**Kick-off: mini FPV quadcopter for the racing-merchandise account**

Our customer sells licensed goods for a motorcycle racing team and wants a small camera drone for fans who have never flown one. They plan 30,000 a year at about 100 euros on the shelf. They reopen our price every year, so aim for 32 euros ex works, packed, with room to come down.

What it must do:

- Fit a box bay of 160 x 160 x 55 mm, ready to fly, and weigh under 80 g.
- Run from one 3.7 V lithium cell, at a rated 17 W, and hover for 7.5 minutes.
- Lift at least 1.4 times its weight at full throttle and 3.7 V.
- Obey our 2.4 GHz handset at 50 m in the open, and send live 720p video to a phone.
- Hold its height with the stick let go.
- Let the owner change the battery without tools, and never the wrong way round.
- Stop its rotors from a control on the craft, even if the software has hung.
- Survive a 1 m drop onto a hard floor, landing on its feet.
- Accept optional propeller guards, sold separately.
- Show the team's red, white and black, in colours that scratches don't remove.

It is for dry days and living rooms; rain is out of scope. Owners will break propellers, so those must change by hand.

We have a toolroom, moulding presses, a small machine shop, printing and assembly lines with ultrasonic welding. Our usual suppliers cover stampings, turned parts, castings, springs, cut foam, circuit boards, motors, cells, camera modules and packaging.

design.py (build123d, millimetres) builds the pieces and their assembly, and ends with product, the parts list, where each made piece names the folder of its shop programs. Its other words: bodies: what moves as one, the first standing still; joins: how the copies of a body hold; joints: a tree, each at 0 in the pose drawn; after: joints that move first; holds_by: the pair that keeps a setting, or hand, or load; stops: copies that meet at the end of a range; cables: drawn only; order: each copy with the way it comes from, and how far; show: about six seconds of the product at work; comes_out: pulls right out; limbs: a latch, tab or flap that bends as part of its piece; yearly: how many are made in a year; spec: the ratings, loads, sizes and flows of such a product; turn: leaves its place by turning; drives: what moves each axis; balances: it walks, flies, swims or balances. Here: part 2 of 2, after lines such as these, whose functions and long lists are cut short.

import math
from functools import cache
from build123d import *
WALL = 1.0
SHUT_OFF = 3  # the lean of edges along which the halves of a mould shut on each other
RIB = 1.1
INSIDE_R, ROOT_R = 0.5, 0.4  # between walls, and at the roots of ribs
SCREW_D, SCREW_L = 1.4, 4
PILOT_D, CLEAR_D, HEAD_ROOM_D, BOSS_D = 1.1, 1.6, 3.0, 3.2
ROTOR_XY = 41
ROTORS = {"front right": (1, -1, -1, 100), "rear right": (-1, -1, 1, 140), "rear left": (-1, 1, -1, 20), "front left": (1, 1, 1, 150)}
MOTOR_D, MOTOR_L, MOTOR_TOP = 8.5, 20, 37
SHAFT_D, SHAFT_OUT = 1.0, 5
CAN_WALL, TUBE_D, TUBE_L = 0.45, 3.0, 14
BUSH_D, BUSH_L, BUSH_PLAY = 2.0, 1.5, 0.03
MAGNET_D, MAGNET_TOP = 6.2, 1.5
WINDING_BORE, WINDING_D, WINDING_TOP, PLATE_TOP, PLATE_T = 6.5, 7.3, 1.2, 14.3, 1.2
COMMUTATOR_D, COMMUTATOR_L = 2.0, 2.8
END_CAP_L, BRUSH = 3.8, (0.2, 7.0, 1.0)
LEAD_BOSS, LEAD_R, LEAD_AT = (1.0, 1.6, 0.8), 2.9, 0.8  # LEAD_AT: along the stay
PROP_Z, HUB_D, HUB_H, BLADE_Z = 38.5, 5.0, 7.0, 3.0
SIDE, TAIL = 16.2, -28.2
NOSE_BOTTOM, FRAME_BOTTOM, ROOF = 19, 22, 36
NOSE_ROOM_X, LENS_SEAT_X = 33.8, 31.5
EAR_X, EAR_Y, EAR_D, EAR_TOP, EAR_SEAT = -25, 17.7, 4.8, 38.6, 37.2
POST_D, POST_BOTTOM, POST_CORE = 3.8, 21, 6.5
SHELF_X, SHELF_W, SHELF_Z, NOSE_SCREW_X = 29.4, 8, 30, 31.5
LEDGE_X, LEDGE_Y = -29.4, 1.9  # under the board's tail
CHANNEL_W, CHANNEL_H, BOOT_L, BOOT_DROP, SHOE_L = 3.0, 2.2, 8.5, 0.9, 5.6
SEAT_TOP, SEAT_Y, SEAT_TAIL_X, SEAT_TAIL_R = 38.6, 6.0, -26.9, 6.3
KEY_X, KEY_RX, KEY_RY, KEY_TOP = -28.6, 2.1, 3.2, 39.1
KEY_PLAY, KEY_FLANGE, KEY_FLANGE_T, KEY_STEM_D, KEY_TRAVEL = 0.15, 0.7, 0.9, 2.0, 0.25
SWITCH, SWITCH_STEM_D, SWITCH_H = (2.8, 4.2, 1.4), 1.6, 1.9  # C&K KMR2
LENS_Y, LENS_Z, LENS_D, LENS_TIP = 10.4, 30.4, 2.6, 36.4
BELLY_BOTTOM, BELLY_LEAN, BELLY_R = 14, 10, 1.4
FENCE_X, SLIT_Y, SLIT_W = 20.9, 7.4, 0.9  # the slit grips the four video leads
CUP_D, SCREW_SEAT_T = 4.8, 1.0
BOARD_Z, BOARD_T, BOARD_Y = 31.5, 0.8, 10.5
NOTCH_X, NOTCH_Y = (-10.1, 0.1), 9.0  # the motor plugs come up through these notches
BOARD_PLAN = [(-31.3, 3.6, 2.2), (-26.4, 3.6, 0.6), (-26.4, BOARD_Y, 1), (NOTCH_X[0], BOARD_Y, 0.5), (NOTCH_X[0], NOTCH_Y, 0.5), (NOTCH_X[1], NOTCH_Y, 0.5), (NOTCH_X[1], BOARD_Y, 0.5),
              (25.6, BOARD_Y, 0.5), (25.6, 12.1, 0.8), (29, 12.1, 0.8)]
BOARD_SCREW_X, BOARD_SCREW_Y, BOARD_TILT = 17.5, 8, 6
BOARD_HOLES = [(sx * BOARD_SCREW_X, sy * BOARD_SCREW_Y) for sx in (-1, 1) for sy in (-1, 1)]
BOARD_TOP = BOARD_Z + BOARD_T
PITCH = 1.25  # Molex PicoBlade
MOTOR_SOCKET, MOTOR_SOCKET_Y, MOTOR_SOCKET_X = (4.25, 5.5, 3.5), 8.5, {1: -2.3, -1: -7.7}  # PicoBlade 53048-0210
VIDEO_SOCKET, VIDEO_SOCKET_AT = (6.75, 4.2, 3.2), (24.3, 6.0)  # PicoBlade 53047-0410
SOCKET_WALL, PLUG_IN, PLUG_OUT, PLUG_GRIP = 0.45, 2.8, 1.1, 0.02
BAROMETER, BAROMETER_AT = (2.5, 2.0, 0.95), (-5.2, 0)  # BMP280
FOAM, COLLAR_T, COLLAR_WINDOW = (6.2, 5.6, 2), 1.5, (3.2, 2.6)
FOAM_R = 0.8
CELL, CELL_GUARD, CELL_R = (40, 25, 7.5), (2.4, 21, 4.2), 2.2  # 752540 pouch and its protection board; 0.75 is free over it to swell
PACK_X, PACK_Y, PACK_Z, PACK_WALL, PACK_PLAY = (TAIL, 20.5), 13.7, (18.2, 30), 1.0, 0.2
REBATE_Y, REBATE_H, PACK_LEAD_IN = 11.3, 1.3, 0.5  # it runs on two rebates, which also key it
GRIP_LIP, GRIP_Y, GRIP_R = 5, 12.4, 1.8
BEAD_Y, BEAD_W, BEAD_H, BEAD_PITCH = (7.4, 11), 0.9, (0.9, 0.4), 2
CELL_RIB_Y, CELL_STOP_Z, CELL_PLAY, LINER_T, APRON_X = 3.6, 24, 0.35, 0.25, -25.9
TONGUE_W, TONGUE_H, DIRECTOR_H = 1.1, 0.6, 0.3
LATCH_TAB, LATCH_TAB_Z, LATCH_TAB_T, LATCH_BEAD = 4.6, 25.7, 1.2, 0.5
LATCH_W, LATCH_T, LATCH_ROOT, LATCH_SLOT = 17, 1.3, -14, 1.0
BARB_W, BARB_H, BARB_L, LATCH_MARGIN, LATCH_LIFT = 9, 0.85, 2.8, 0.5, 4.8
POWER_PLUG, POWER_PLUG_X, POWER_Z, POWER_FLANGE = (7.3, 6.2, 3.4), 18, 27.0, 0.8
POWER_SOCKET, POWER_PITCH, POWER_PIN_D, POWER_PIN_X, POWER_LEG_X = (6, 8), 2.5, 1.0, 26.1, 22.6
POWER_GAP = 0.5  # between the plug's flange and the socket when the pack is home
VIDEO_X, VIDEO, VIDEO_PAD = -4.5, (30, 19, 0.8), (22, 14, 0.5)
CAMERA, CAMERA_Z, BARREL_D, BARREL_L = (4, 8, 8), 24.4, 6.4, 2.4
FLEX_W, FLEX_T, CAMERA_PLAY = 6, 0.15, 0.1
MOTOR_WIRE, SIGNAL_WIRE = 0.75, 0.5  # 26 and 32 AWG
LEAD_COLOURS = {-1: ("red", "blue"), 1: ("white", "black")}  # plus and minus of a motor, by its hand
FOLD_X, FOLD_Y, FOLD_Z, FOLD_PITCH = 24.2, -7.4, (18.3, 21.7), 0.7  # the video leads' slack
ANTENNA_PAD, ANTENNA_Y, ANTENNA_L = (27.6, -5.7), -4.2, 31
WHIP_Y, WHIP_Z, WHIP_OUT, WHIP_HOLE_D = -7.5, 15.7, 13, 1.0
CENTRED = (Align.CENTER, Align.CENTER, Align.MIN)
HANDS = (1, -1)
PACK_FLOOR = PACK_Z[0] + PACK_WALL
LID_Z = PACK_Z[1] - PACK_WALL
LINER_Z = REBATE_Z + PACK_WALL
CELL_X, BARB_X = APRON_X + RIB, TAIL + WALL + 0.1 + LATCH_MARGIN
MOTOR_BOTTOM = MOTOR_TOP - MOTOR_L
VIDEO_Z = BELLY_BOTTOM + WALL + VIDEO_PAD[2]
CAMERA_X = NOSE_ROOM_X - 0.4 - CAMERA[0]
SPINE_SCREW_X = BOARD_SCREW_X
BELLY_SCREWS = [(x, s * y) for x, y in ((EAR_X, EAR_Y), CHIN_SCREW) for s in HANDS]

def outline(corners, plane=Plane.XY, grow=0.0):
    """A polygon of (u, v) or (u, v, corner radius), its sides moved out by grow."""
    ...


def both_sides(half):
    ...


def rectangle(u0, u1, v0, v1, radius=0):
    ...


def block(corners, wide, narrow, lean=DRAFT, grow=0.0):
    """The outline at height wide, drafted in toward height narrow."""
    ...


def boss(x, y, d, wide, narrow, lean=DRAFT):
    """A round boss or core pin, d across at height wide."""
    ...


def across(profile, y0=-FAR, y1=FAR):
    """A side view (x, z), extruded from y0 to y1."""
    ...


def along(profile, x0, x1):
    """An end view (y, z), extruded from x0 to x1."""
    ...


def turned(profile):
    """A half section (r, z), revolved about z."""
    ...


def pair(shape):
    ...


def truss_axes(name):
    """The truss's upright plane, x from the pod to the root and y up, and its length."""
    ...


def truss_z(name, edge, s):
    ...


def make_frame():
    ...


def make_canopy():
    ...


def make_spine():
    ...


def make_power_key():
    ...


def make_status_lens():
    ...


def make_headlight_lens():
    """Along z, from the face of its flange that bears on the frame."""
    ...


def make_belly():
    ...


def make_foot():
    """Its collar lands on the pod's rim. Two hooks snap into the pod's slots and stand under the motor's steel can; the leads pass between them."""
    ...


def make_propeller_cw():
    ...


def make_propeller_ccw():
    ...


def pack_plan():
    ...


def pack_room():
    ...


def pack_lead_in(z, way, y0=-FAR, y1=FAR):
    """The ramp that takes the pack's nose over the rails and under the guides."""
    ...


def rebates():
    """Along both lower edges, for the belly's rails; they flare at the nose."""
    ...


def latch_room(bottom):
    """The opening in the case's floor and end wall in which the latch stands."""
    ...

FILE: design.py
def latch():
    """A leaf in the floor with the barb under it. It turns up at the tail and ends in a thumb tab under the lid's lip."""
    end, top, leaf = TAIL - LATCH_TAB, LATCH_TAB_Z + LATCH_TAB_T, PACK_Z[0] + LATCH_T
    side = [(LATCH_ROOT + RIB / 2, PACK_Z[0]), (TAIL + 0.1, PACK_Z[0], 0.8), (TAIL, LATCH_TAB_Z, 0.4), (end + BEAD_W + LATCH_BEAD, LATCH_TAB_Z), (end + BEAD_W, LATCH_TAB_Z - LATCH_BEAD), (end, LATCH_TAB_Z - LATCH_BEAD),
            (end, top), (TAIL + LATCH_TAB_T, top, 0.8), (TAIL + LATCH_TAB_T + 0.1, leaf, 0.4), (LATCH_ROOT - 0.1, leaf, INSIDE_R), (LATCH_ROOT - 0.1, LINER_Z), (LATCH_ROOT + RIB / 2, LINER_Z)]
    with BuildPart() as part:
        add(across(side))
        add(block(rectangle(end, LATCH_ROOT + 2 * GRIP_R + RIB, -LATCH_W / 2, LATCH_W / 2, GRIP_R), top, PACK_Z[0]), mode=Mode.INTERSECT)
        add(across([(BARB_X, PACK_Z[0]), (BARB_X, PACK_Z[0] - BARB_H), (BARB_X + 0.5, PACK_Z[0] - BARB_H), (BARB_X + BARB_L, PACK_Z[0])], -BARB_W / 2, BARB_W / 2))
    return part.part


def power_notch():
    half, sill = POWER_PLUG[1] / 2 + 0.05, POWER_Z - POWER_PLUG[2] / 2
    return block(rectangle(PACK_X[1] - 2, PACK_X[1] + 0.3, -half, half), sill, LID_Z, -SHUT_OFF)


def pocket(plan, floor):
    """A hollow of the case, drafted from its rim, with a rounded floor."""
    with BuildPart() as part:
        add(block(plan, LID_Z, floor))
        fillet(part.faces().sort_by(Axis.Z)[0].edges(), ROOT_R)
    return part.part


def make_battery_case():
    (tail, _, corner), (nose, side, _) = pack_room()[0], pack_room()[2]
    inner, stop, rib = REBATE_Y - PACK_WALL + 0.1, CELL_X + CELL[0] + CELL_PLAY, RIB - 0.2
    lanes = [(-inner, -CELL_RIB_Y - rib / 2), (rib / 2 - CELL_RIB_Y, CELL_RIB_Y - rib / 2), (CELL_RIB_Y + rib / 2, inner)]
    with BuildPart() as case:
        add(block(pack_plan(), LID_Z, PACK_Z[0]))
        # The room, parted by the wall that stops the cell short of the plug
        add([pocket(pack_room(), CELL_STOP_Z), *(pocket(rectangle(*ends, -side, side, corner), LINER_Z) for ends in ((tail, stop), (stop + rib, nose)))], mode=Mode.SUBTRACT)
        # Pockets in its floor leave steps over the rebates and ribs under the liner, the first across the latch's root
        hollows = [(tail, LATCH_ROOT + 2 * ROOT_R, -inner, inner), *((LATCH_ROOT + RIB - 0.1, stop, *lane) for lane in lanes), (stop + rib, nose, -inner, inner)]
        add([pocket(rectangle(*sides), PACK_FLOOR) for sides in hollows], mode=Mode.SUBTRACT)
        add(latch_room(PACK_Z[0] - 0.1), mode=Mode.SUBTRACT)
        add(block(rectangle(LATCH_ROOT - 0.2, LATCH_ROOT + 2 * ROOT_R, -inner - 0.5, inner + 0.5), PACK_Z[0], LINER_Z))
        add(latch())
        add([*rebates(), pack_lead_in(PACK_Z[0], 1), power_notch()], mode=Mode.SUBTRACT)
    return case.part


def make_battery_lid():
    with BuildPart() as lid:
        add(block(pack_plan(), LID_Z, PACK_Z[1]))
        add(block(rectangle(TAIL - GRIP_LIP, TAIL + 3, -GRIP_Y, GRIP_Y, GRIP_R), LID_Z, PACK_Z[1]))
        add(pack_lead_in(PACK_Z[1], -1), mode=Mode.SUBTRACT)
        # A finger on the ribbed lip and a thumb under the latch: the pinch lifts the barb and pulls the pack. The ribs also keep it from going in tail first
        for k, height in enumerate(BEAD_H):
            x = TAIL - GRIP_LIP + 0.1 + k * BEAD_PITCH
            add(pair(block(rectangle(x, x + BEAD_W, *BEAD_Y), PACK_Z[1], PACK_Z[1] + height)))
        # The apron closes the cell's room behind the latch and holds the liner down
        add(block(rectangle(APRON_X, CELL_X, 0.15 + PACK_WALL - PACK_Y, PACK_Y - PACK_WALL - 0.15), LID_Z, LINER_Z + LINER_T))
        # Tongues that locate it in the case, and an energy director on each side for the ultrasonic weld
        inner, middle, ends = PACK_Y - PACK_WALL - 0.05, PACK_Y - PACK_WALL / 2, (PACK_X[0] + PACK_WALL + 0.8, PACK_X[1] - PACK_WALL - 0.8)
        add(pair(along([(inner, LID_Z), (inner - 0.05, LID_Z - TONGUE_H), (inner - TONGUE_W + TONGUE_H, LID_Z - TONGUE_H), (inner - TONGUE_W, LID_Z)], *ends)))
        add(pair(along([(middle - DIRECTOR_H * 0.7, LID_Z), (middle + DIRECTOR_H * 0.7, LID_Z), (middle, LID_Z - DIRECTOR_H)], *ends)))
    return lid.part


# Cut pads
def make_barometer_collar():
    """Adhesive on both faces; it keeps the cap off the sensor's vent."""
    with BuildPart() as collar:
        with BuildSketch():
            RectangleRounded(*FOAM[:2], FOAM_R)
            RectangleRounded(*COLLAR_WINDOW, INSIDE_R, mode=Mode.SUBTRACT)
        extrude(amount=COLLAR_T)
    return collar.part


def make_barometer_foam():
    """Open cells and no adhesive: pressure passes, rotor wash and light don't."""
    with BuildPart() as foam:
        add(block(rectangle(-FOAM[0] / 2, FOAM[0] / 2, -FOAM[1] / 2, FOAM[1] / 2, FOAM_R), 0, FOAM[2], 0))
    return foam.part


def make_video_pad():
    with BuildPart() as pad:
        add(block(rectangle(-VIDEO_PAD[0] / 2, VIDEO_PAD[0] / 2, -VIDEO_PAD[1] / 2, VIDEO_PAD[1] / 2, FOAM_R), 0, VIDEO_PAD[2], 0))
    return pad.part


def liner_size():
    return CELL_X + CELL[0] - ROOT_R - APRON_X, CELL[1] - 2 * ROOT_R, LINER_T


def make_cell_liner():
    """Self-adhesive sheet: the cell lies flat on it, shut off from the latch and its slots."""
    length, width, thickness = liner_size()
    with BuildPart() as liner:
        add(block(rectangle(-length / 2, length / 2, -width / 2, width / 2, FOAM_R), 0, thickness, 0))
    return liner.part


def make_flight_board():
    with BuildPart() as board:
        extrude(outline(both_sides(BOARD_PLAN)), amount=BOARD_T)
        with Locations(*BOARD_HOLES):
            Hole(CLEAR_D / 2)
    return board.part


# Bought parts
def make_motor_can():
    r, bore = MOTOR_D / 2, MOTOR_D / 2 - CAN_WALL
    return turned([(BUSH_D / 2, 0), (r, 0, 0.5), (r, -MOTOR_L), (bore, -MOTOR_L), (bore, -0.6), (TUBE_D / 2, -0.6), (TUBE_D / 2, -TUBE_L), (BUSH_D / 2, -TUBE_L)])


def make_motor_magnet():
    return turned(rectangle(TUBE_D / 2, MAGNET_D / 2, -TUBE_L, -MAGNET_TOP))


def make_motor_bush():
    return turned(rectangle((SHAFT_D + BUSH_PLAY) / 2, BUSH_D / 2, -BUSH_L, 0))


def make_motor_end_cap():
    """With its two brushes, and the boss toward +x from which the leads come."""
    r, floor = MOTOR_D / 2 - CAN_WALL, -MOTOR_L + 1
    with BuildPart() as cap:
        add(turned([(0, -MOTOR_L), (r, -MOTOR_L), (r, END_CAP_L - MOTOR_L), (r - 0.6, END_CAP_L - MOTOR_L), (r - 0.6, floor), (0, floor)]))
        with Locations(*[(hand * (COMMUTATOR_D + BRUSH[0] + BUSH_PLAY) / 2, 0, floor + 1.5) for hand in HANDS]):
            Box(*BRUSH)
        with Locations((LEAD_R, 0, -MOTOR_L - LEAD_BOSS[2])):
            Box(LEAD_BOSS[1], LEAD_BOSS[0], LEAD_BOSS[2], align=CENTRED)
    return cap.part


def make_motor_winding():
    """The bell-shaped winding on its commutator plate."""
    plate, end = -PLATE_TOP - PLATE_T, -PLATE_TOP - PLATE_T - COMMUTATOR_L
    return turned([(SHAFT_D / 2, -PLATE_TOP), (WINDING_BORE / 2, -PLATE_TOP), (WINDING_BORE / 2, -WINDING_TOP), (WINDING_D / 2, -WINDING_TOP), (WINDING_D / 2, plate),
                   (COMMUTATOR_D / 2, plate), (COMMUTATOR_D / 2, end), (SHAFT_D / 2, end)])


def make_motor_shaft():
    r, end = SHAFT_D / 2, -MOTOR_L + 1.05
    return turned([(0, end), (r, end), (r, SHAFT_OUT - 0.2), (r - 0.2, SHAFT_OUT), (0, SHAFT_OUT)])


def socket(size):
    """A keyed socket: its mouth at y = 0 faces +y, and it stands on z = 0."""
    w, depth, h = size
    with BuildPart() as part:
        Box(w, depth, h, align=(Align.CENTER, Align.MAX, Align.MIN))
        add(plug(size, -PLUG_GRIP), mode=Mode.SUBTRACT)
    return part.part


def plug(size, grow=0.0):
    w, h = size[0] / 2 - SOCKET_WALL + grow, size[2] - SOCKET_WALL + grow
    key = [(-w, SOCKET_WALL), (w, SOCKET_WALL), (w, h - 0.5), (w - 0.5, h), (-w + 0.5, h), (-w, h - 0.5)]
    with BuildPart() as part:
        add(across(key, -PLUG_IN, 0))
        add(across(rectangle(-w - 0.3, w + 0.3, SOCKET_WALL, h), 0, PLUG_OUT))
    return part.part


def power_key_shape(grow=0.0):
    w, low, high = POWER_PLUG[1] / 2 + grow, POWER_Z - POWER_PLUG[2] / 2 - grow, POWER_Z + POWER_PLUG[2] / 2 + grow
    return [(-w, low), (w, low), (w, high - 0.8), (w - 0.8, high), (-w + 0.8, high), (-w, high - 0.8)]


def power_pins(d, x0, x1):
    return pair(Solid.make_cylinder(d / 2, x1 - x0, Plane((x0, POWER_PITCH / 2, POWER_Z), z_dir=(1, 0, 0))))


def make_battery_plug():
    flange, end = rectangle(-POWER_PLUG[1] / 2 - POWER_FLANGE, POWER_PLUG[1] / 2 + POWER_FLANGE, POWER_Z - POWER_PLUG[2] / 2 - POWER_FLANGE, LID_Z), POWER_PLUG_X + POWER_PLUG[0]
    with BuildPart() as part:
        add(along(power_key_shape(), POWER_PLUG_X, end))
        chamfer(part.faces().sort_by(Axis.X)[-1].edges(), PACK_LEAD_IN)
        add([along(flange, x, x + POWER_FLANGE) for x in (PACK_X[1] - PACK_WALL - 0.1 - POWER_FLANGE, PACK_X[1])])
        add(power_pins(POWER_PIN_D - 0.02, end - 2.8 - POWER_GAP, end), mode=Mode.SUBTRACT)
    return part.part


def make_battery_socket():
    """Soldered by two pins and a hold-down leg. The plug doesn't bottom in it."""
    mouth, end = PACK_X[1] + POWER_FLANGE + POWER_GAP, POWER_PLUG_X + POWER_PLUG[0]
    with BuildPart() as part:
        add(along(rectangle(-POWER_SOCKET[1] / 2, POWER_SOCKET[1] / 2, POWER_Z - POWER_PLUG[2] / 2 - POWER_FLANGE, BOARD_Z), mouth, mouth + POWER_SOCKET[0]))
        add(along(power_key_shape(0.1), mouth, end + POWER_GAP), mode=Mode.SUBTRACT)
        add(power_pins(POWER_PIN_D, end - 2.8, end + POWER_GAP + 0.3))
    return part.part


def make_cell():
    with BuildPart() as cell:
        Box(*CELL, align=(Align.MIN, Align.CENTER, Align.MIN))
        fillet(cell.edges().filter_by(Axis.X), CELL_R)
    return cell.part


def make_cell_guard():
    """The protection board, upright on the cell's tabs, with its chips toward the cell."""
    depth, width, height = CELL_GUARD
    with BuildPart() as guard:
        with Locations((depth, 0, 0)):
            Box(0.8, width, height, align=(Align.MAX, Align.CENTER, Align.CENTER))
        with Locations(*[(0, hand * width / 3, 0) for hand in HANDS]):
            Box(depth, 3, 0.3, align=(Align.MIN, Align.CENTER, Align.CENTER))
        with Locations(*[(depth - 0.8, hand * 2.3, 0) for hand in HANDS]):
            Box(1.1, 3, 3, align=(Align.MAX, Align.CENTER, Align.CENTER))
    return guard.part


def make_switch():
    with BuildPart() as body:
        Box(*SWITCH, align=CENTRED)
        add(boss(0, 0, SWITCH_STEM_D + 0.1, SWITCH[2] - 0.4 - KEY_TRAVEL, SWITCH[2], 0), mode=Mode.SUBTRACT)
    return body.part


def make_switch_stem():
    return boss(0, 0, SWITCH_STEM_D, SWITCH[2] - 0.4, SWITCH_H, 0)


def make_barometer():
    with BuildPart() as sensor:
        Box(*BAROMETER, align=CENTRED)
    return sensor.part


def make_video_board():
    with BuildPart() as board:
        Box(*VIDEO, align=CENTRED)
        for x, y, size in ((3, 0, (9, 9, 1.0)), (-8.5, -2.5, (9, 11, 1.5)), (-8, 6.3, (5, 4, 1.2)), (VIDEO[0] / 2 - 2, 0, (4, FLEX_W + 3, 1.1))):  # encoder, radio under its shield, memory, flex socket
            with Locations((x, y, VIDEO[2])):
                Box(*size, align=CENTRED)
    return board.part


def make_camera():
    """Its back at x = 0, looking along +x."""
    with BuildPart() as camera:
        Box(*CAMERA, align=(Align.MIN, Align.CENTER, Align.CENTER))
        r, front = BARREL_D / 2, CAMERA[0] + BARREL_L
        add(Rot(0, 90, 0) * turned([(0, 1), (r, 1), (r, front, 0.3), (r - 1, front), (1.2, front - 0.6), (0, front - 0.3)]))
    return camera.part


def make_camera_flex():
    x0, z0, x1 = VIDEO_X + VIDEO[0] / 2, VIDEO_Z + VIDEO[2] + 0.5, CAMERA_X - FLEX_T / 2
    with BuildPart() as flex:
        with BuildLine(Plane.XZ) as way:
            FilletPolyline((x0, z0), (PACK_X[1] + 1, z0), (x1, z0 + 1.5), (x1, CAMERA_Z + 2), radius=1.5)
        with BuildSketch(Plane.YZ.offset(x0)):
            with Locations((0, z0)):
                Rectangle(FLEX_W, FLEX_T)
        sweep(path=way.line)
    return flex.part


def make_screw():
    """TAPPING 1.4x4, pan head with a cross recess."""
    r = SCREW_D / 2
    with BuildPart() as screw:
        add(turned([(0, -SCREW_L), (0.15, -SCREW_L), (r, 1.1 - SCREW_L), (r, 0), (1.35, 0), (1.35, 0.67), (0.95, 1.16), (0, 1.16)]))
        with Locations((0, 0, 0.6)):
            for turn in (0, 90):
                Box(1.4, 0.35, 1, rotation=(0, 0, turn), align=CENTRED, mode=Mode.SUBTRACT)
    return screw.part


# Places
def stay_of(sx):
    return "front stay" if sx > 0 else "rear stay"


def motor_place(sx, sy):
    """Turned so that the leads come out at the stay's groove."""
    x, y, _ = truss_axes(stay_of(sx))[0].from_local_coords((LEAD_AT, 0, 0))
    return Pos(sx * ROTOR_XY, sy * ROTOR_XY, MOTOR_TOP) * Rot(0, 0, math.degrees(math.atan2(sy * (y - ROTOR_XY), x - sx * ROTOR_XY)))


def socket_place(sx, sy):
    return Pos(MOTOR_SOCKET_X[sx], sy * MOTOR_SOCKET_Y, BOARD_TOP) * Rot(0, 0, 0 if sy > 0 else 180)


def video_socket_place():
    return Pos(VIDEO_SOCKET_AT[0], VIDEO_SOCKET_AT[1] - VIDEO_SOCKET[2] / 2, BOARD_Z - VIDEO_SOCKET[1]) * Rot(-90, 0, 0)


if __name__ == "__main__":
    corners = [(sx, sy) for sx, sy, *_ in ROTORS.values()]
    motors = [motor_place(*corner) for corner in corners]
    hubs = {hand: [Pos(sx * ROTOR_XY, sy * ROTOR_XY, PROP_Z) * Rot(0, 0, angle) for sx, sy, turns, angle in ROTORS.values() if turns == hand] for hand in HANDS}
    upward = Rot(180, 0, 0)
    can, magnet, bush, end_cap, winding, shaft = make_motor_can(), make_motor_magnet(), make_motor_bush(), make_motor_end_cap(), make_motor_winding(), make_motor_shaft()
    foot, cw, ccw, lens, screw = make_foot(), make_propeller_cw(), make_propeller_ccw(), make_headlight_lens(), make_screw()
    motor_socket, motor_plug = socket(MOTOR_SOCKET), plug(MOTOR_SOCKET)
    assembly = Compound(children=[
        Location() * make_frame(),  # Frame-1
        Location() * make_canopy(),  # Canopy-1
        Location() * make_spine(),  # Spine-1
        Location() * make_belly(),  # Belly-1
        Location() * make_power_key(),  # Power key-1
        Location() * make_status_lens(),  # Status lens-1
        *[Pos(LENS_SEAT_X - 0.15, hand * LENS_Y, LENS_Z) * Rot(0, 90, 0) * lens for hand in HANDS],  # Headlight lens
        *[Pos(sx * ROTOR_XY, sy * ROTOR_XY) * foot for sx, sy in corners],  # Foot
        *[place * cw for place in hubs[-1]],  # Propeller CW
        *[place * ccw for place in hubs[1]],  # Propeller CCW
        *[place * can for place in motors],  # Motor can
        *[place * magnet for place in motors],  # Motor magnet
        *[place * Pos(0, 0, z) * bush for place in motors for z in (0, BUSH_L - TUBE_L)],  # Motor bush
        *[place * end_cap for place in motors],  # Motor end cap
        *[place * winding for place in motors],  # Motor winding
        *[place * shaft for place in motors],  # Motor shaft
        Pos(0, 0, BOARD_Z) * make_flight_board(),  # Flight board-1
        *[socket_place(*corner) * motor_socket for corner in corners],  # Motor socket
        *[socket_place(*corner) * motor_plug for corner in corners],  # Motor plug
        video_socket_place() * socket(VIDEO_SOCKET),  # Video socket-1
        video_socket_place() * plug(VIDEO_SOCKET),  # Video plug-1
        Location() * make_battery_socket(),  # Battery socket-1
        Pos(KEY_X, 0, BOARD_TOP) * make_switch(),  # Switch-1
        Pos(KEY_X, 0, BOARD_TOP) * make_switch_stem(),  # Switch stem-1
        Pos(*BAROMETER_AT, BOARD_TOP) * make_barometer(),  # Barometer-1
        Pos(*BAROMETER_AT, BOARD_TOP) * make_barometer_collar(),  # Barometer collar-1
        Pos(*BAROMETER_AT, BOARD_TOP + COLLAR_T) * make_barometer_foam(),  # Barometer foam-1
        Pos(VIDEO_X, 0, BELLY_BOTTOM + WALL) * make_video_pad(),  # Video pad-1
        Pos(VIDEO_X, 0, VIDEO_Z) * make_video_board(),  # Video board-1
        Location() * make_camera_flex(),  # Camera flex-1
        Pos(CAMERA_X, 0, CAMERA_Z) * make_camera(),  # Camera-1
        Location() * make_battery_case(),  # Battery case-1
        Location() * make_battery_lid(),  # Battery lid-1
        Pos(APRON_X + liner_size()[0] / 2, 0, LINER_Z) * make_cell_liner(),  # Cell liner-1
        Pos(CELL_X, 0, LINER_Z + LINER_T) * make_cell(),  # Cell-1
        Pos(CELL_X + CELL[0], 0, LID_Z - CELL_GUARD[2] / 2 - 0.3) * make_cell_guard(),  # Cell guard-1
        Location() * make_battery_plug(),  # Battery plug-1
        *[Pos(x, y, BOARD_Z) * upward * screw for x, y in BOARD_HOLES],  # Board screw
        Pos(SPINE_SCREW_X, 0, ROOF - WALL) * upward * screw,  # Spine screw-1
        *[Pos(EAR_X, hand * EAR_Y, EAR_SEAT) * screw for hand in HANDS],  # Canopy screw
        Pos(NOSE_SCREW_X, 0, SHELF_Z) * upward * screw,  # Canopy screw-3
        *[Pos(x, y, (POST_BOTTOM if x == EAR_X else FRAME_BOTTOM) - SCREW_SEAT_T) * upward * screw for x, y in BELLY_SCREWS],  # Belly screw
    ])


def motor_leads(sx, sy, hand):
    """Both leads of a motor: along the groove under the stay, up the pylon and into the plug, plus on pin 1."""
    name = stay_of(sx)
    plane, length = truss_axes(name)
    way, up, inward = plane.x_dir, Vector(0, 0, 1), Vector(0, -1, 0)
    bend, low = 3.3 * MOTOR_WIRE, MOTOR_BOTTOM - LEAD_BOSS[2] / 2
    laid = lambda s: truss_z(name, "under", s) + MOTOR_WIRE / 2 + 0.1
    plug_z, leads = BOARD_TOP + MOTOR_SOCKET[2] / 2, []
    for side in HANDS:
        aside = plane.z_dir * (side * (MOTOR_WIRE / 2 + 0.02))
        at = lambda s, z: plane.origin + way * s + aside + up * z
        foot = at(length, laid(length) + bend)
        x = MOTOR_SOCKET_X[sx] + math.copysign(PITCH / 2, aside.X)
        riser = Vector(foot.X + math.copysign(0.2, aside.X), SIDE + 0.3, plug_z - bend - 0.2)
        points = [(at(LEAD_AT + LEAD_BOSS[0] / 2, low), way), (at(BOOT_L - 3.5, low), way), (at(BOOT_L + 2, laid(BOOT_L + 2)), way), (at(length - bend, laid(length)), way), (foot, up), (riser, up),
                  (riser + (up + inward) * (bend + 0.2), inward), (Vector(x, MOTOR_SOCKET_Y + PLUG_OUT, plug_z), inward)]
        leads.append(cable(MOTOR_WIRE, LEAD_COLOURS[hand][0 if aside.X * sy > 0 else 1], [((p.X, sy * p.Y, p.Z), (d.X, sy * d.Y, d.Z)) for p, d in points]))
    return leads


def video_lead(k, finish):
    """One of four, some 50 long: under the battery pack, two over two through the fence's slit, then folded across the nose and up into its plug."""
    pin, fold, (low, high) = VIDEO_SOCKET_AT[0] + (k - 1.5) * PITCH, FOLD_X + k * FOLD_PITCH, FOLD_Z
    pad, plug_y, bend = VIDEO_Z + VIDEO[2] + SIGNAL_WIRE / 2, VIDEO_SOCKET_AT[1], (high - low) / 2
    y, z = SLIT_Y + (k // 2 - 0.5) * SIGNAL_WIRE, pad + 0.25 + k % 2 * (SIGNAL_WIRE + 0.02)
    ahead, left, right = (1, 0, 0), (0, 1, 0), (0, -1, 0)
    return cable(SIGNAL_WIRE, finish, [((VIDEO_X + VIDEO[0] / 2 - 1, SLIT_Y + (k - 1.5) * 0.9, pad), ahead), ((FENCE_X - 2, y, z), ahead), ((FENCE_X + RIB, y, z), ahead), ((fold, y - fold + FENCE_X + RIB - 1, low), right),
                                       ((fold, FOLD_Y, low), right), ((fold, FOLD_Y - bend, low + bend), UP), ((fold, FOLD_Y, high), left), ((fold, 0, high), left), (((fold + pin) / 2, plug_y - 2.5, high), left),
                                       ((pin, plug_y, high + 2.5), UP), ((pin, plug_y, BOARD_Z - VIDEO_SOCKET[1] - PLUG_OUT), UP)])


def cable(d, finish, points, body="frame"):
    return {"d": d, "finish": f"{finish} plastic", "through": [[body, list(point), list(way)] for point, way in points]}


def copies(piece, *numbers):
    return [f"{piece}-{n}" for n in numbers]


def motor_fixed(n):
    return [f"Motor can-{n}", f"Motor magnet-{n}", *copies("Motor bush", 2 * n - 1, 2 * n), f"Motor end cap-{n}"]


def motor_turning(n):
    return [f"Motor winding-{n}", f"Motor shaft-{n}"]


def put(names, way, travel):
    return {"put": names, "from": way, "travel": travel}


UP, DOWN, AFT = [0, 0, 1], [0, 0, -1], [-1, 0, 0]
FOUR = (1, 2, 3, 4)
PROPELLERS = ["Propeller CW-1", "Propeller CCW-1", "Propeller CW-2", "Propeller CCW-2"]
PACK = ["Battery case-1", "Battery lid-1", "Cell liner-1", "Cell-1", "Cell guard-1", "Battery plug-1"]
CELL_FRONT = CELL_X + CELL[0] + CELL_GUARD[0]
RED, BLACK = "#f02a16 plastic", "#141416 plastic"
MOTOR = "coreless brushed motor 8520, 3.7 V, 50000 rpm, 2.5 A, neutral timing, 26 AWG leads"
VIDEO_MODULE = "Wi-Fi camera module 720p, 3.7 V 1 W"
LIPO = "lithium-polymer cell 752540, 3.7 V 600 mAh 25C, with protection board and thermistor"
POWER_SWITCH = "tactile switch KMR2, 32 V 50 mA"
SCREW = {"bought": f"TAPPING {SCREW_D}x{SCREW_L}"}
made = lambda folder, material, finish: {"folder": folder, "material": material, "finish": finish}
bought = lambda name, material, finish, grams: {"bought": name, "material": material, "finish": finish, "grams": grams}

product = {
    "name": "Mini FPV quadcopter",
    "yearly": 30000,
    "pieces": {
        "Frame": made("frame", "PA6", BLACK),
        "Canopy": made("canopy", "ABS", RED),
        "Spine": made("spine", "ABS", "white plastic"),
        "Belly": made("belly", "ABS", RED),
        "Power key": made("power_key", "ABS", BLACK),
        "Status lens": made("status_lens", "PC", "#23263a plastic"),
        "Headlight lens": made("headlight_lens", "PC", "#6a5cff plastic"),
        "Foot": made("foot", "PA6", BLACK),
        "Propeller CW": made("propeller_cw", "PP", "#f5302c plastic"),
        "Propeller CCW": made("propeller_ccw", "PP", "#f5302c plastic"),
        "Battery case": made("battery_case", "ABS", BLACK),
        "Battery lid": made("battery_lid", "ABS", BLACK),
        "Cell liner": made("cell_liner", "PET", BLACK),
        "Flight board": made("flight_board", "FR4", "green plastic"),
        "Barometer collar": made("barometer_collar", "foam", "dark grey plastic"),
        "Barometer foam": made("barometer_foam", "foam", "dark grey plastic"),
        "Video pad": made("video_pad", "foam", "light grey plastic"),
        "Motor can": bought(MOTOR, "steel", "nickel", 1.85),  # ordered two of each hand: the anticlockwise pair has its plus lead on the other brush
        "Motor magnet": bought(MOTOR, "neodymium", "dark grey paint", 2.1),
        "Motor bush": bought(MOTOR, "sintered bronze", "bronze", 0.025),
        "Motor end cap": bought(MOTOR, "PA6-GF30", "white plastic", 0.15),
        "Motor winding": bought(MOTOR, "copper", "copper", 0.7),
        "Motor shaft": bought(MOTOR, "steel", "steel", 0.15),
        "Motor socket": bought("socket Molex PicoBlade 53048-0210, 2.5 A on 26 AWG", "PA6", "#e9e2cf plastic", 0.07),
        "Motor plug": bought("plug Molex PicoBlade 51021-0200, 2.5 A on 26 AWG", "PA6", "white plastic", 0.04),
        "Video socket": bought("socket Molex PicoBlade 53047-0410, 1 A", "PA6", "#e9e2cf plastic", 0.09),
        "Video plug": bought("plug Molex PicoBlade 51021-0400, 1 A", "PA6", "white plastic", 0.06),
        "Battery socket": bought("battery socket, 2 poles, 2.5 mm pitch, polarised, with hold-down leg, 10 A", "PA6", "white plastic", 0.35),
        "Battery plug": bought("battery plug, 2 poles, 2.5 mm pitch, polarised, 10 A", "PA6", "white plastic", 0.3),
        "Switch": bought(POWER_SWITCH, "steel", "nickel", 0.03),
        "Switch stem": bought(POWER_SWITCH, "PA6", BLACK, 0.01),
        "Barometer": bought("barometer chip BMP280, 3 V", "steel", "nickel", 0.01),
        "Video board": bought(VIDEO_MODULE, "FR4", "#1d4f8f plastic", 2.4),
        "Camera flex": bought(VIDEO_MODULE, "polyimide", "#c8781e plastic", 0.05),
        "Camera": bought(VIDEO_MODULE, "PC", BLACK, 0.7),
        "Cell": bought(LIPO, "aluminium", "aluminium", 15),
        "Cell guard": bought(LIPO, "FR4", "green plastic", 0.4),
        "Board screw": SCREW, "Spine screw": SCREW, "Canopy screw": SCREW, "Belly screw": SCREW,
    },
    "bodies": {
        "frame": ["Frame-1"],
        **{f"{name} rotor": [*motor_turning(n), PROPELLERS[n - 1]] for n, name in zip(FOUR, ROTORS)},
        "power key": ["Power key-1", "Switch stem-1"],  # the key only rests on the stem and can lift KEY_FREE off it
        "battery pack": PACK,
    },
    "joins": [
        *[[f"Motor can-{n}", "Frame-1", "press"] for n in FOUR],
        *[[f"Foot-{n}", "Frame-1", "snap"] for n in FOUR],  # the pod's skirt, slit by the leads' groove, springs over the hooks
        *[[PROPELLERS[n - 1], f"Motor shaft-{n}", "press"] for n in FOUR],
        *[[lens, "Frame-1", "press"] for lens in copies("Headlight lens", 1, 2)],
        ["Spine-1", "Frame-1", "press"],  # the two pegs at the tail; a screw holds the front
        ["Status lens-1", "Spine-1", "glue"],
        *[[part, "Flight board-1", "solder"] for part in (*copies("Motor socket", *FOUR), "Video socket-1", "Battery socket-1", "Switch-1", "Barometer-1")],
        *[[f"Motor plug-{n}", f"Motor socket-{n}", "press"] for n in FOUR],  # friction lock; it unplugs by hand
        ["Video plug-1", "Video socket-1", "press"],  # friction lock; it unplugs by hand
        ["Barometer collar-1", "Flight board-1", "glue"],
        ["Barometer foam-1", "Barometer collar-1", "glue"],
        ["Video pad-1", "Belly-1", "glue"],
        ["Video board-1", "Video pad-1", "glue"],
        ["Camera-1", "Belly-1", "glue"],
        ["Cell guard-1", "Cell-1", "solder"],  # the cell's maker spot-welds the tabs and tapes the board
        ["Cell liner-1", "Battery case-1", "glue"],
        ["Cell-1", "Cell liner-1", "glue"],
        ["Battery lid-1", "Battery case-1", "weld"],  # ultrasonic; the energy directors are drawn unmelted
    ],

    "joints": [
        *[{"name": name, "type": "hinge", "on": "frame", "moves": f"{name} rotor", "at": [sx * ROTOR_XY, sy * ROTOR_XY, MOTOR_TOP], "axis": [0, 0, hand]} for name, (sx, sy, hand, _) in ROTORS.items()],
        {"name": "power", "type": "slide", "on": "frame", "moves": "power key", "at": [KEY_X, 0, SEAT_TOP], "axis": DOWN, "range": [0, KEY_TRAVEL], "holds_by": ["Switch stem-1", "Switch-1"]},  # the switch's dome returns it
        {"name": "battery", "type": "slide", "on": "frame", "moves": "battery pack", "at": [0, 0, POWER_Z], "axis": AFT, "range": [0, 60], "comes_out": True, "after": {"latch": LATCH_LIFT}, "holds_by": ["Battery case-1", "Belly-1"]},
    ],
    "limbs": [{"name": "latch", "of": "Battery case-1", "box": [[TAIL - LATCH_TAB - 1, -LATCH_W / 2 - 0.3, PACK_Z[0] - 1], [LATCH_ROOT - 0.3, LATCH_W / 2 + 0.3, LID_Z - 1]],
               "at": [LATCH_ROOT - 0.3, 0, PACK_Z[0] + LATCH_T / 2], "axis": [0, 1, 0], "range": [0, LATCH_LIFT]}],
    "stops": [{"joint": "power", "at": KEY_TRAVEL, "between": ["Switch stem-1", "Switch-1"]},
              {"joint": "battery", "at": 0, "between": ["Battery case-1", "Frame-1"]}],
    # Direct drive: 0.5 ohm, 0.71 mN m an ampere over 0.12 A of friction; rated at 1.9 A, peak at 2.5 A; 50000 rpm without load
    # Hover at 71 g takes 20300 rpm, 0.90 mN m and 1.4 A a motor; the cell gives 4.3 A, for 7.5 minutes on nine tenths of its charge
    # Full throttle, behind 0.08 ohm of cell and 0.06 ohm of each motor's circuit: 1.9 times the weight at 4.2 V, 1.6 at 3.7 V (25400 rpm, 2.0 A), 1.4 at 3.5 V, where the controller throttles back
    "drives": [{"joint": name, "by": [f"Motor can-{n}", f"Motor shaft-{n}"], "rated": 0.00125, "peak": 0.0017, "speed": 300000} for n, name in zip(FOUR, ROTORS)],
    "balances": True,  # it flies
    # Rails:   VBAT, 3.7 V from the cell through its protection board and the battery plug (10 A): 4.3 A mean, 9.9 A peak
    #          +3V0, 3.0 V from the regulator U5 on the flight board, 40 mA: controller, inertial unit, barometer, receiver, which run down to 2.4 V, and the shunts' amplifiers, to 2.7 V
    #          VCAM, VBAT switched by Q5, 0.3 A: video module and headlights
    # Motors:  front right Q1 and J1, rear right Q2 and J2, rear left Q3 and J3, front left Q4 and J4; CSD17313Q2 (5 A, 20 A pulsed) with a flyback diode, on a pair of 26 AWG leads
    #          All four sockets have VBAT on pin 1 and the switch on pin 2. Clockwise motors (J1, J3) have red and blue leads, anticlockwise ones (J2, J4) white and black
    #          A 10 milliohm shunt under each switch goes through an INA185 (U6 to U9, 0.2 V an ampere) to an analogue input
    #          The controller holds each motor to 2.5 A and their sum to 9.6 A, and shuts all off after 20 ms of a blocked rotor (6.5 A pulses)
    #          It throttles back when VBAT sags to 2.9 V, and shuts all off at 2.8 V or if a driven motor shows no current
    # Sensors: inertial unit and barometer on the board's I2C bus; camera by its flex to the video board, and that by four leads (VCAM, ground, serial in and out) to J5
    # Stop:    the power key SW1 turns on Q7, which holds the controller in reset: its outputs float and the gate pull-downs shut all four motors, without firmware
    #          Let go, the controller starts disarmed and holds +3V0 on only after a cold start. SW1 carries under 0.1 mA. No brakes, no encoders
    "cables": [
        *[lead for sx, sy, hand, _ in ROTORS.values() for lead in motor_leads(sx, sy, hand)],
        *[video_lead(k, finish) for k, finish in enumerate(("red", "black", "yellow", "white"))],
        *[cable(1.2, finish, [((CELL_FRONT, hand * POWER_PITCH / 2, POWER_Z), (1, 0, 0)), ((POWER_PLUG_X, hand * POWER_PITCH / 2, POWER_Z), (1, 0, 0))], "battery pack") for hand, finish in zip(HANDS, ("red", "black"))],
        cable(SIGNAL_WIRE, "grey", [((*ANTENNA_PAD, BOARD_TOP), UP), ((ANTENNA_PAD[0] - 2, ANTENNA_PAD[1], BOARD_TOP + 2), AFT), ((ANTENNA_PAD[0] - 13, ANTENNA_Y, BOARD_TOP + 2), AFT),
                                    ((ANTENNA_PAD[0] - 20, ANTENNA_Y, ROOF + 0.7), AFT), ((ANTENNA_PAD[0] - ANTENNA_L + 1.5, ANTENNA_Y, ROOF + 0.7), AFT)]),
        cable(SIGNAL_WIRE, "light grey", [((VIDEO_X - VIDEO[0] / 2 + 1, WHIP_Y, VIDEO_Z + VIDEO[2] + SIGNAL_WIRE / 2), AFT), ((TAIL + 2, WHIP_Y, WHIP_Z), AFT), ((TAIL - WHIP_OUT, WHIP_Y, WHIP_Z), AFT)]),
    ],
    "order": [
        {"put": ["Frame-1"]},
        {"put": copies("Headlight lens", 1, 2), "path": [[LENS_SEAT_X - LENS_TIP - 0.3, 0, 0], [0, 0, -16]]},
        put(["Power key-1"], UP, 10),
        {"group": "spine", "steps": [{"put": ["Spine-1"]}, put(["Status lens-1"], DOWN, 6)]},
        put(["@spine"], UP, 10),
        put(["Spine screw-1"], DOWN, 25),
        {"group": "board", "steps": [
            {"put": ["Flight board-1"]},
            put([*copies("Motor socket", *FOUR), "Barometer-1"], UP, 6),
            put(["Switch-1", "Switch stem-1"], UP, 6),
            put(["Video socket-1", "Battery socket-1"], DOWN, 8),
            put(["Barometer collar-1"], UP, 6),
            put(["Barometer foam-1"], UP, 6)]},
        # The board's tail goes over the ledges first, then its nose swings up
        {"put": ["@board"], "turn": {"at": [LEDGE_X, 0, BOARD_Z], "axis": [0, 1, 0], "angle": BOARD_TILT}, "path": [[2.2, 0, -0.2], [0, 0, -25]]},
        put(copies("Board screw", *FOUR), DOWN, 20),
        # Each motor comes with its plug crimped on. The plug follows it from below, up through the board's notch and sideways into its socket,
        # while the leads still hang slack; they are then pressed into their groove, before the next motor goes in
        *[step for n, (_, sy, *_) in zip(FOUR, ROTORS.values()) for step in (
            put([*motor_fixed(n), *motor_turning(n)], DOWN, 30),
            {"put": [f"Motor plug-{n}"], "path": [[0, sy * (PLUG_IN + NOTCH_Y - MOTOR_SOCKET_Y + 0.3), 0], [0, 0, -20]]})],
        put(copies("Foot", *FOUR), DOWN, 6),
        put(["Canopy-1"], UP, 16),
        put(copies("Canopy screw", 1, 2), UP, 8),
        put(["Canopy screw-3"], DOWN, 18),
        {"group": "belly", "steps": [{"put": ["Belly-1"]}, put(["Video pad-1"], UP, 12), put(["Video board-1", "Camera flex-1", "Camera-1"], UP, 12)]},
        put(["Video plug-1"], DOWN, 14),  # the belly lies open, nose to nose with the frame, which takes 30 of the leads' 38 mm beyond the fence
        put(["@belly"], DOWN, 18),
        put(copies("Belly screw", *FOUR), DOWN, 12),
        put(PROPELLERS, UP, 8),
        {"group": "pack", "steps": [{"put": ["Battery case-1"]}, put(["Cell liner-1"], UP, 12), put(["Cell-1", "Cell guard-1", "Battery plug-1"], UP, 12), put(["Battery lid-1"], UP, 10)]},
        put(["@pack"], AFT, 60),
    ],
    "show": [
        {"move": {"power": KEY_TRAVEL}, "seconds": 0.4},
        {"move": {"power": 0}, "light": True, "seconds": 0.4},
        {"move": {name: 360 for name in ROTORS}, "seconds": 1},
        {"move": {name: 2520 for name in ROTORS}, "seconds": 2, "steady": True},
        {"move": {name: 4320 if sx > 0 else 5040 for name, (sx, *_) in ROTORS.items()}, "seconds": 2, "steady": True},
    ],
    "spec": {"grams": 71, "volts": 3.7, "watts": 17, "run_hours": 0.125},
}
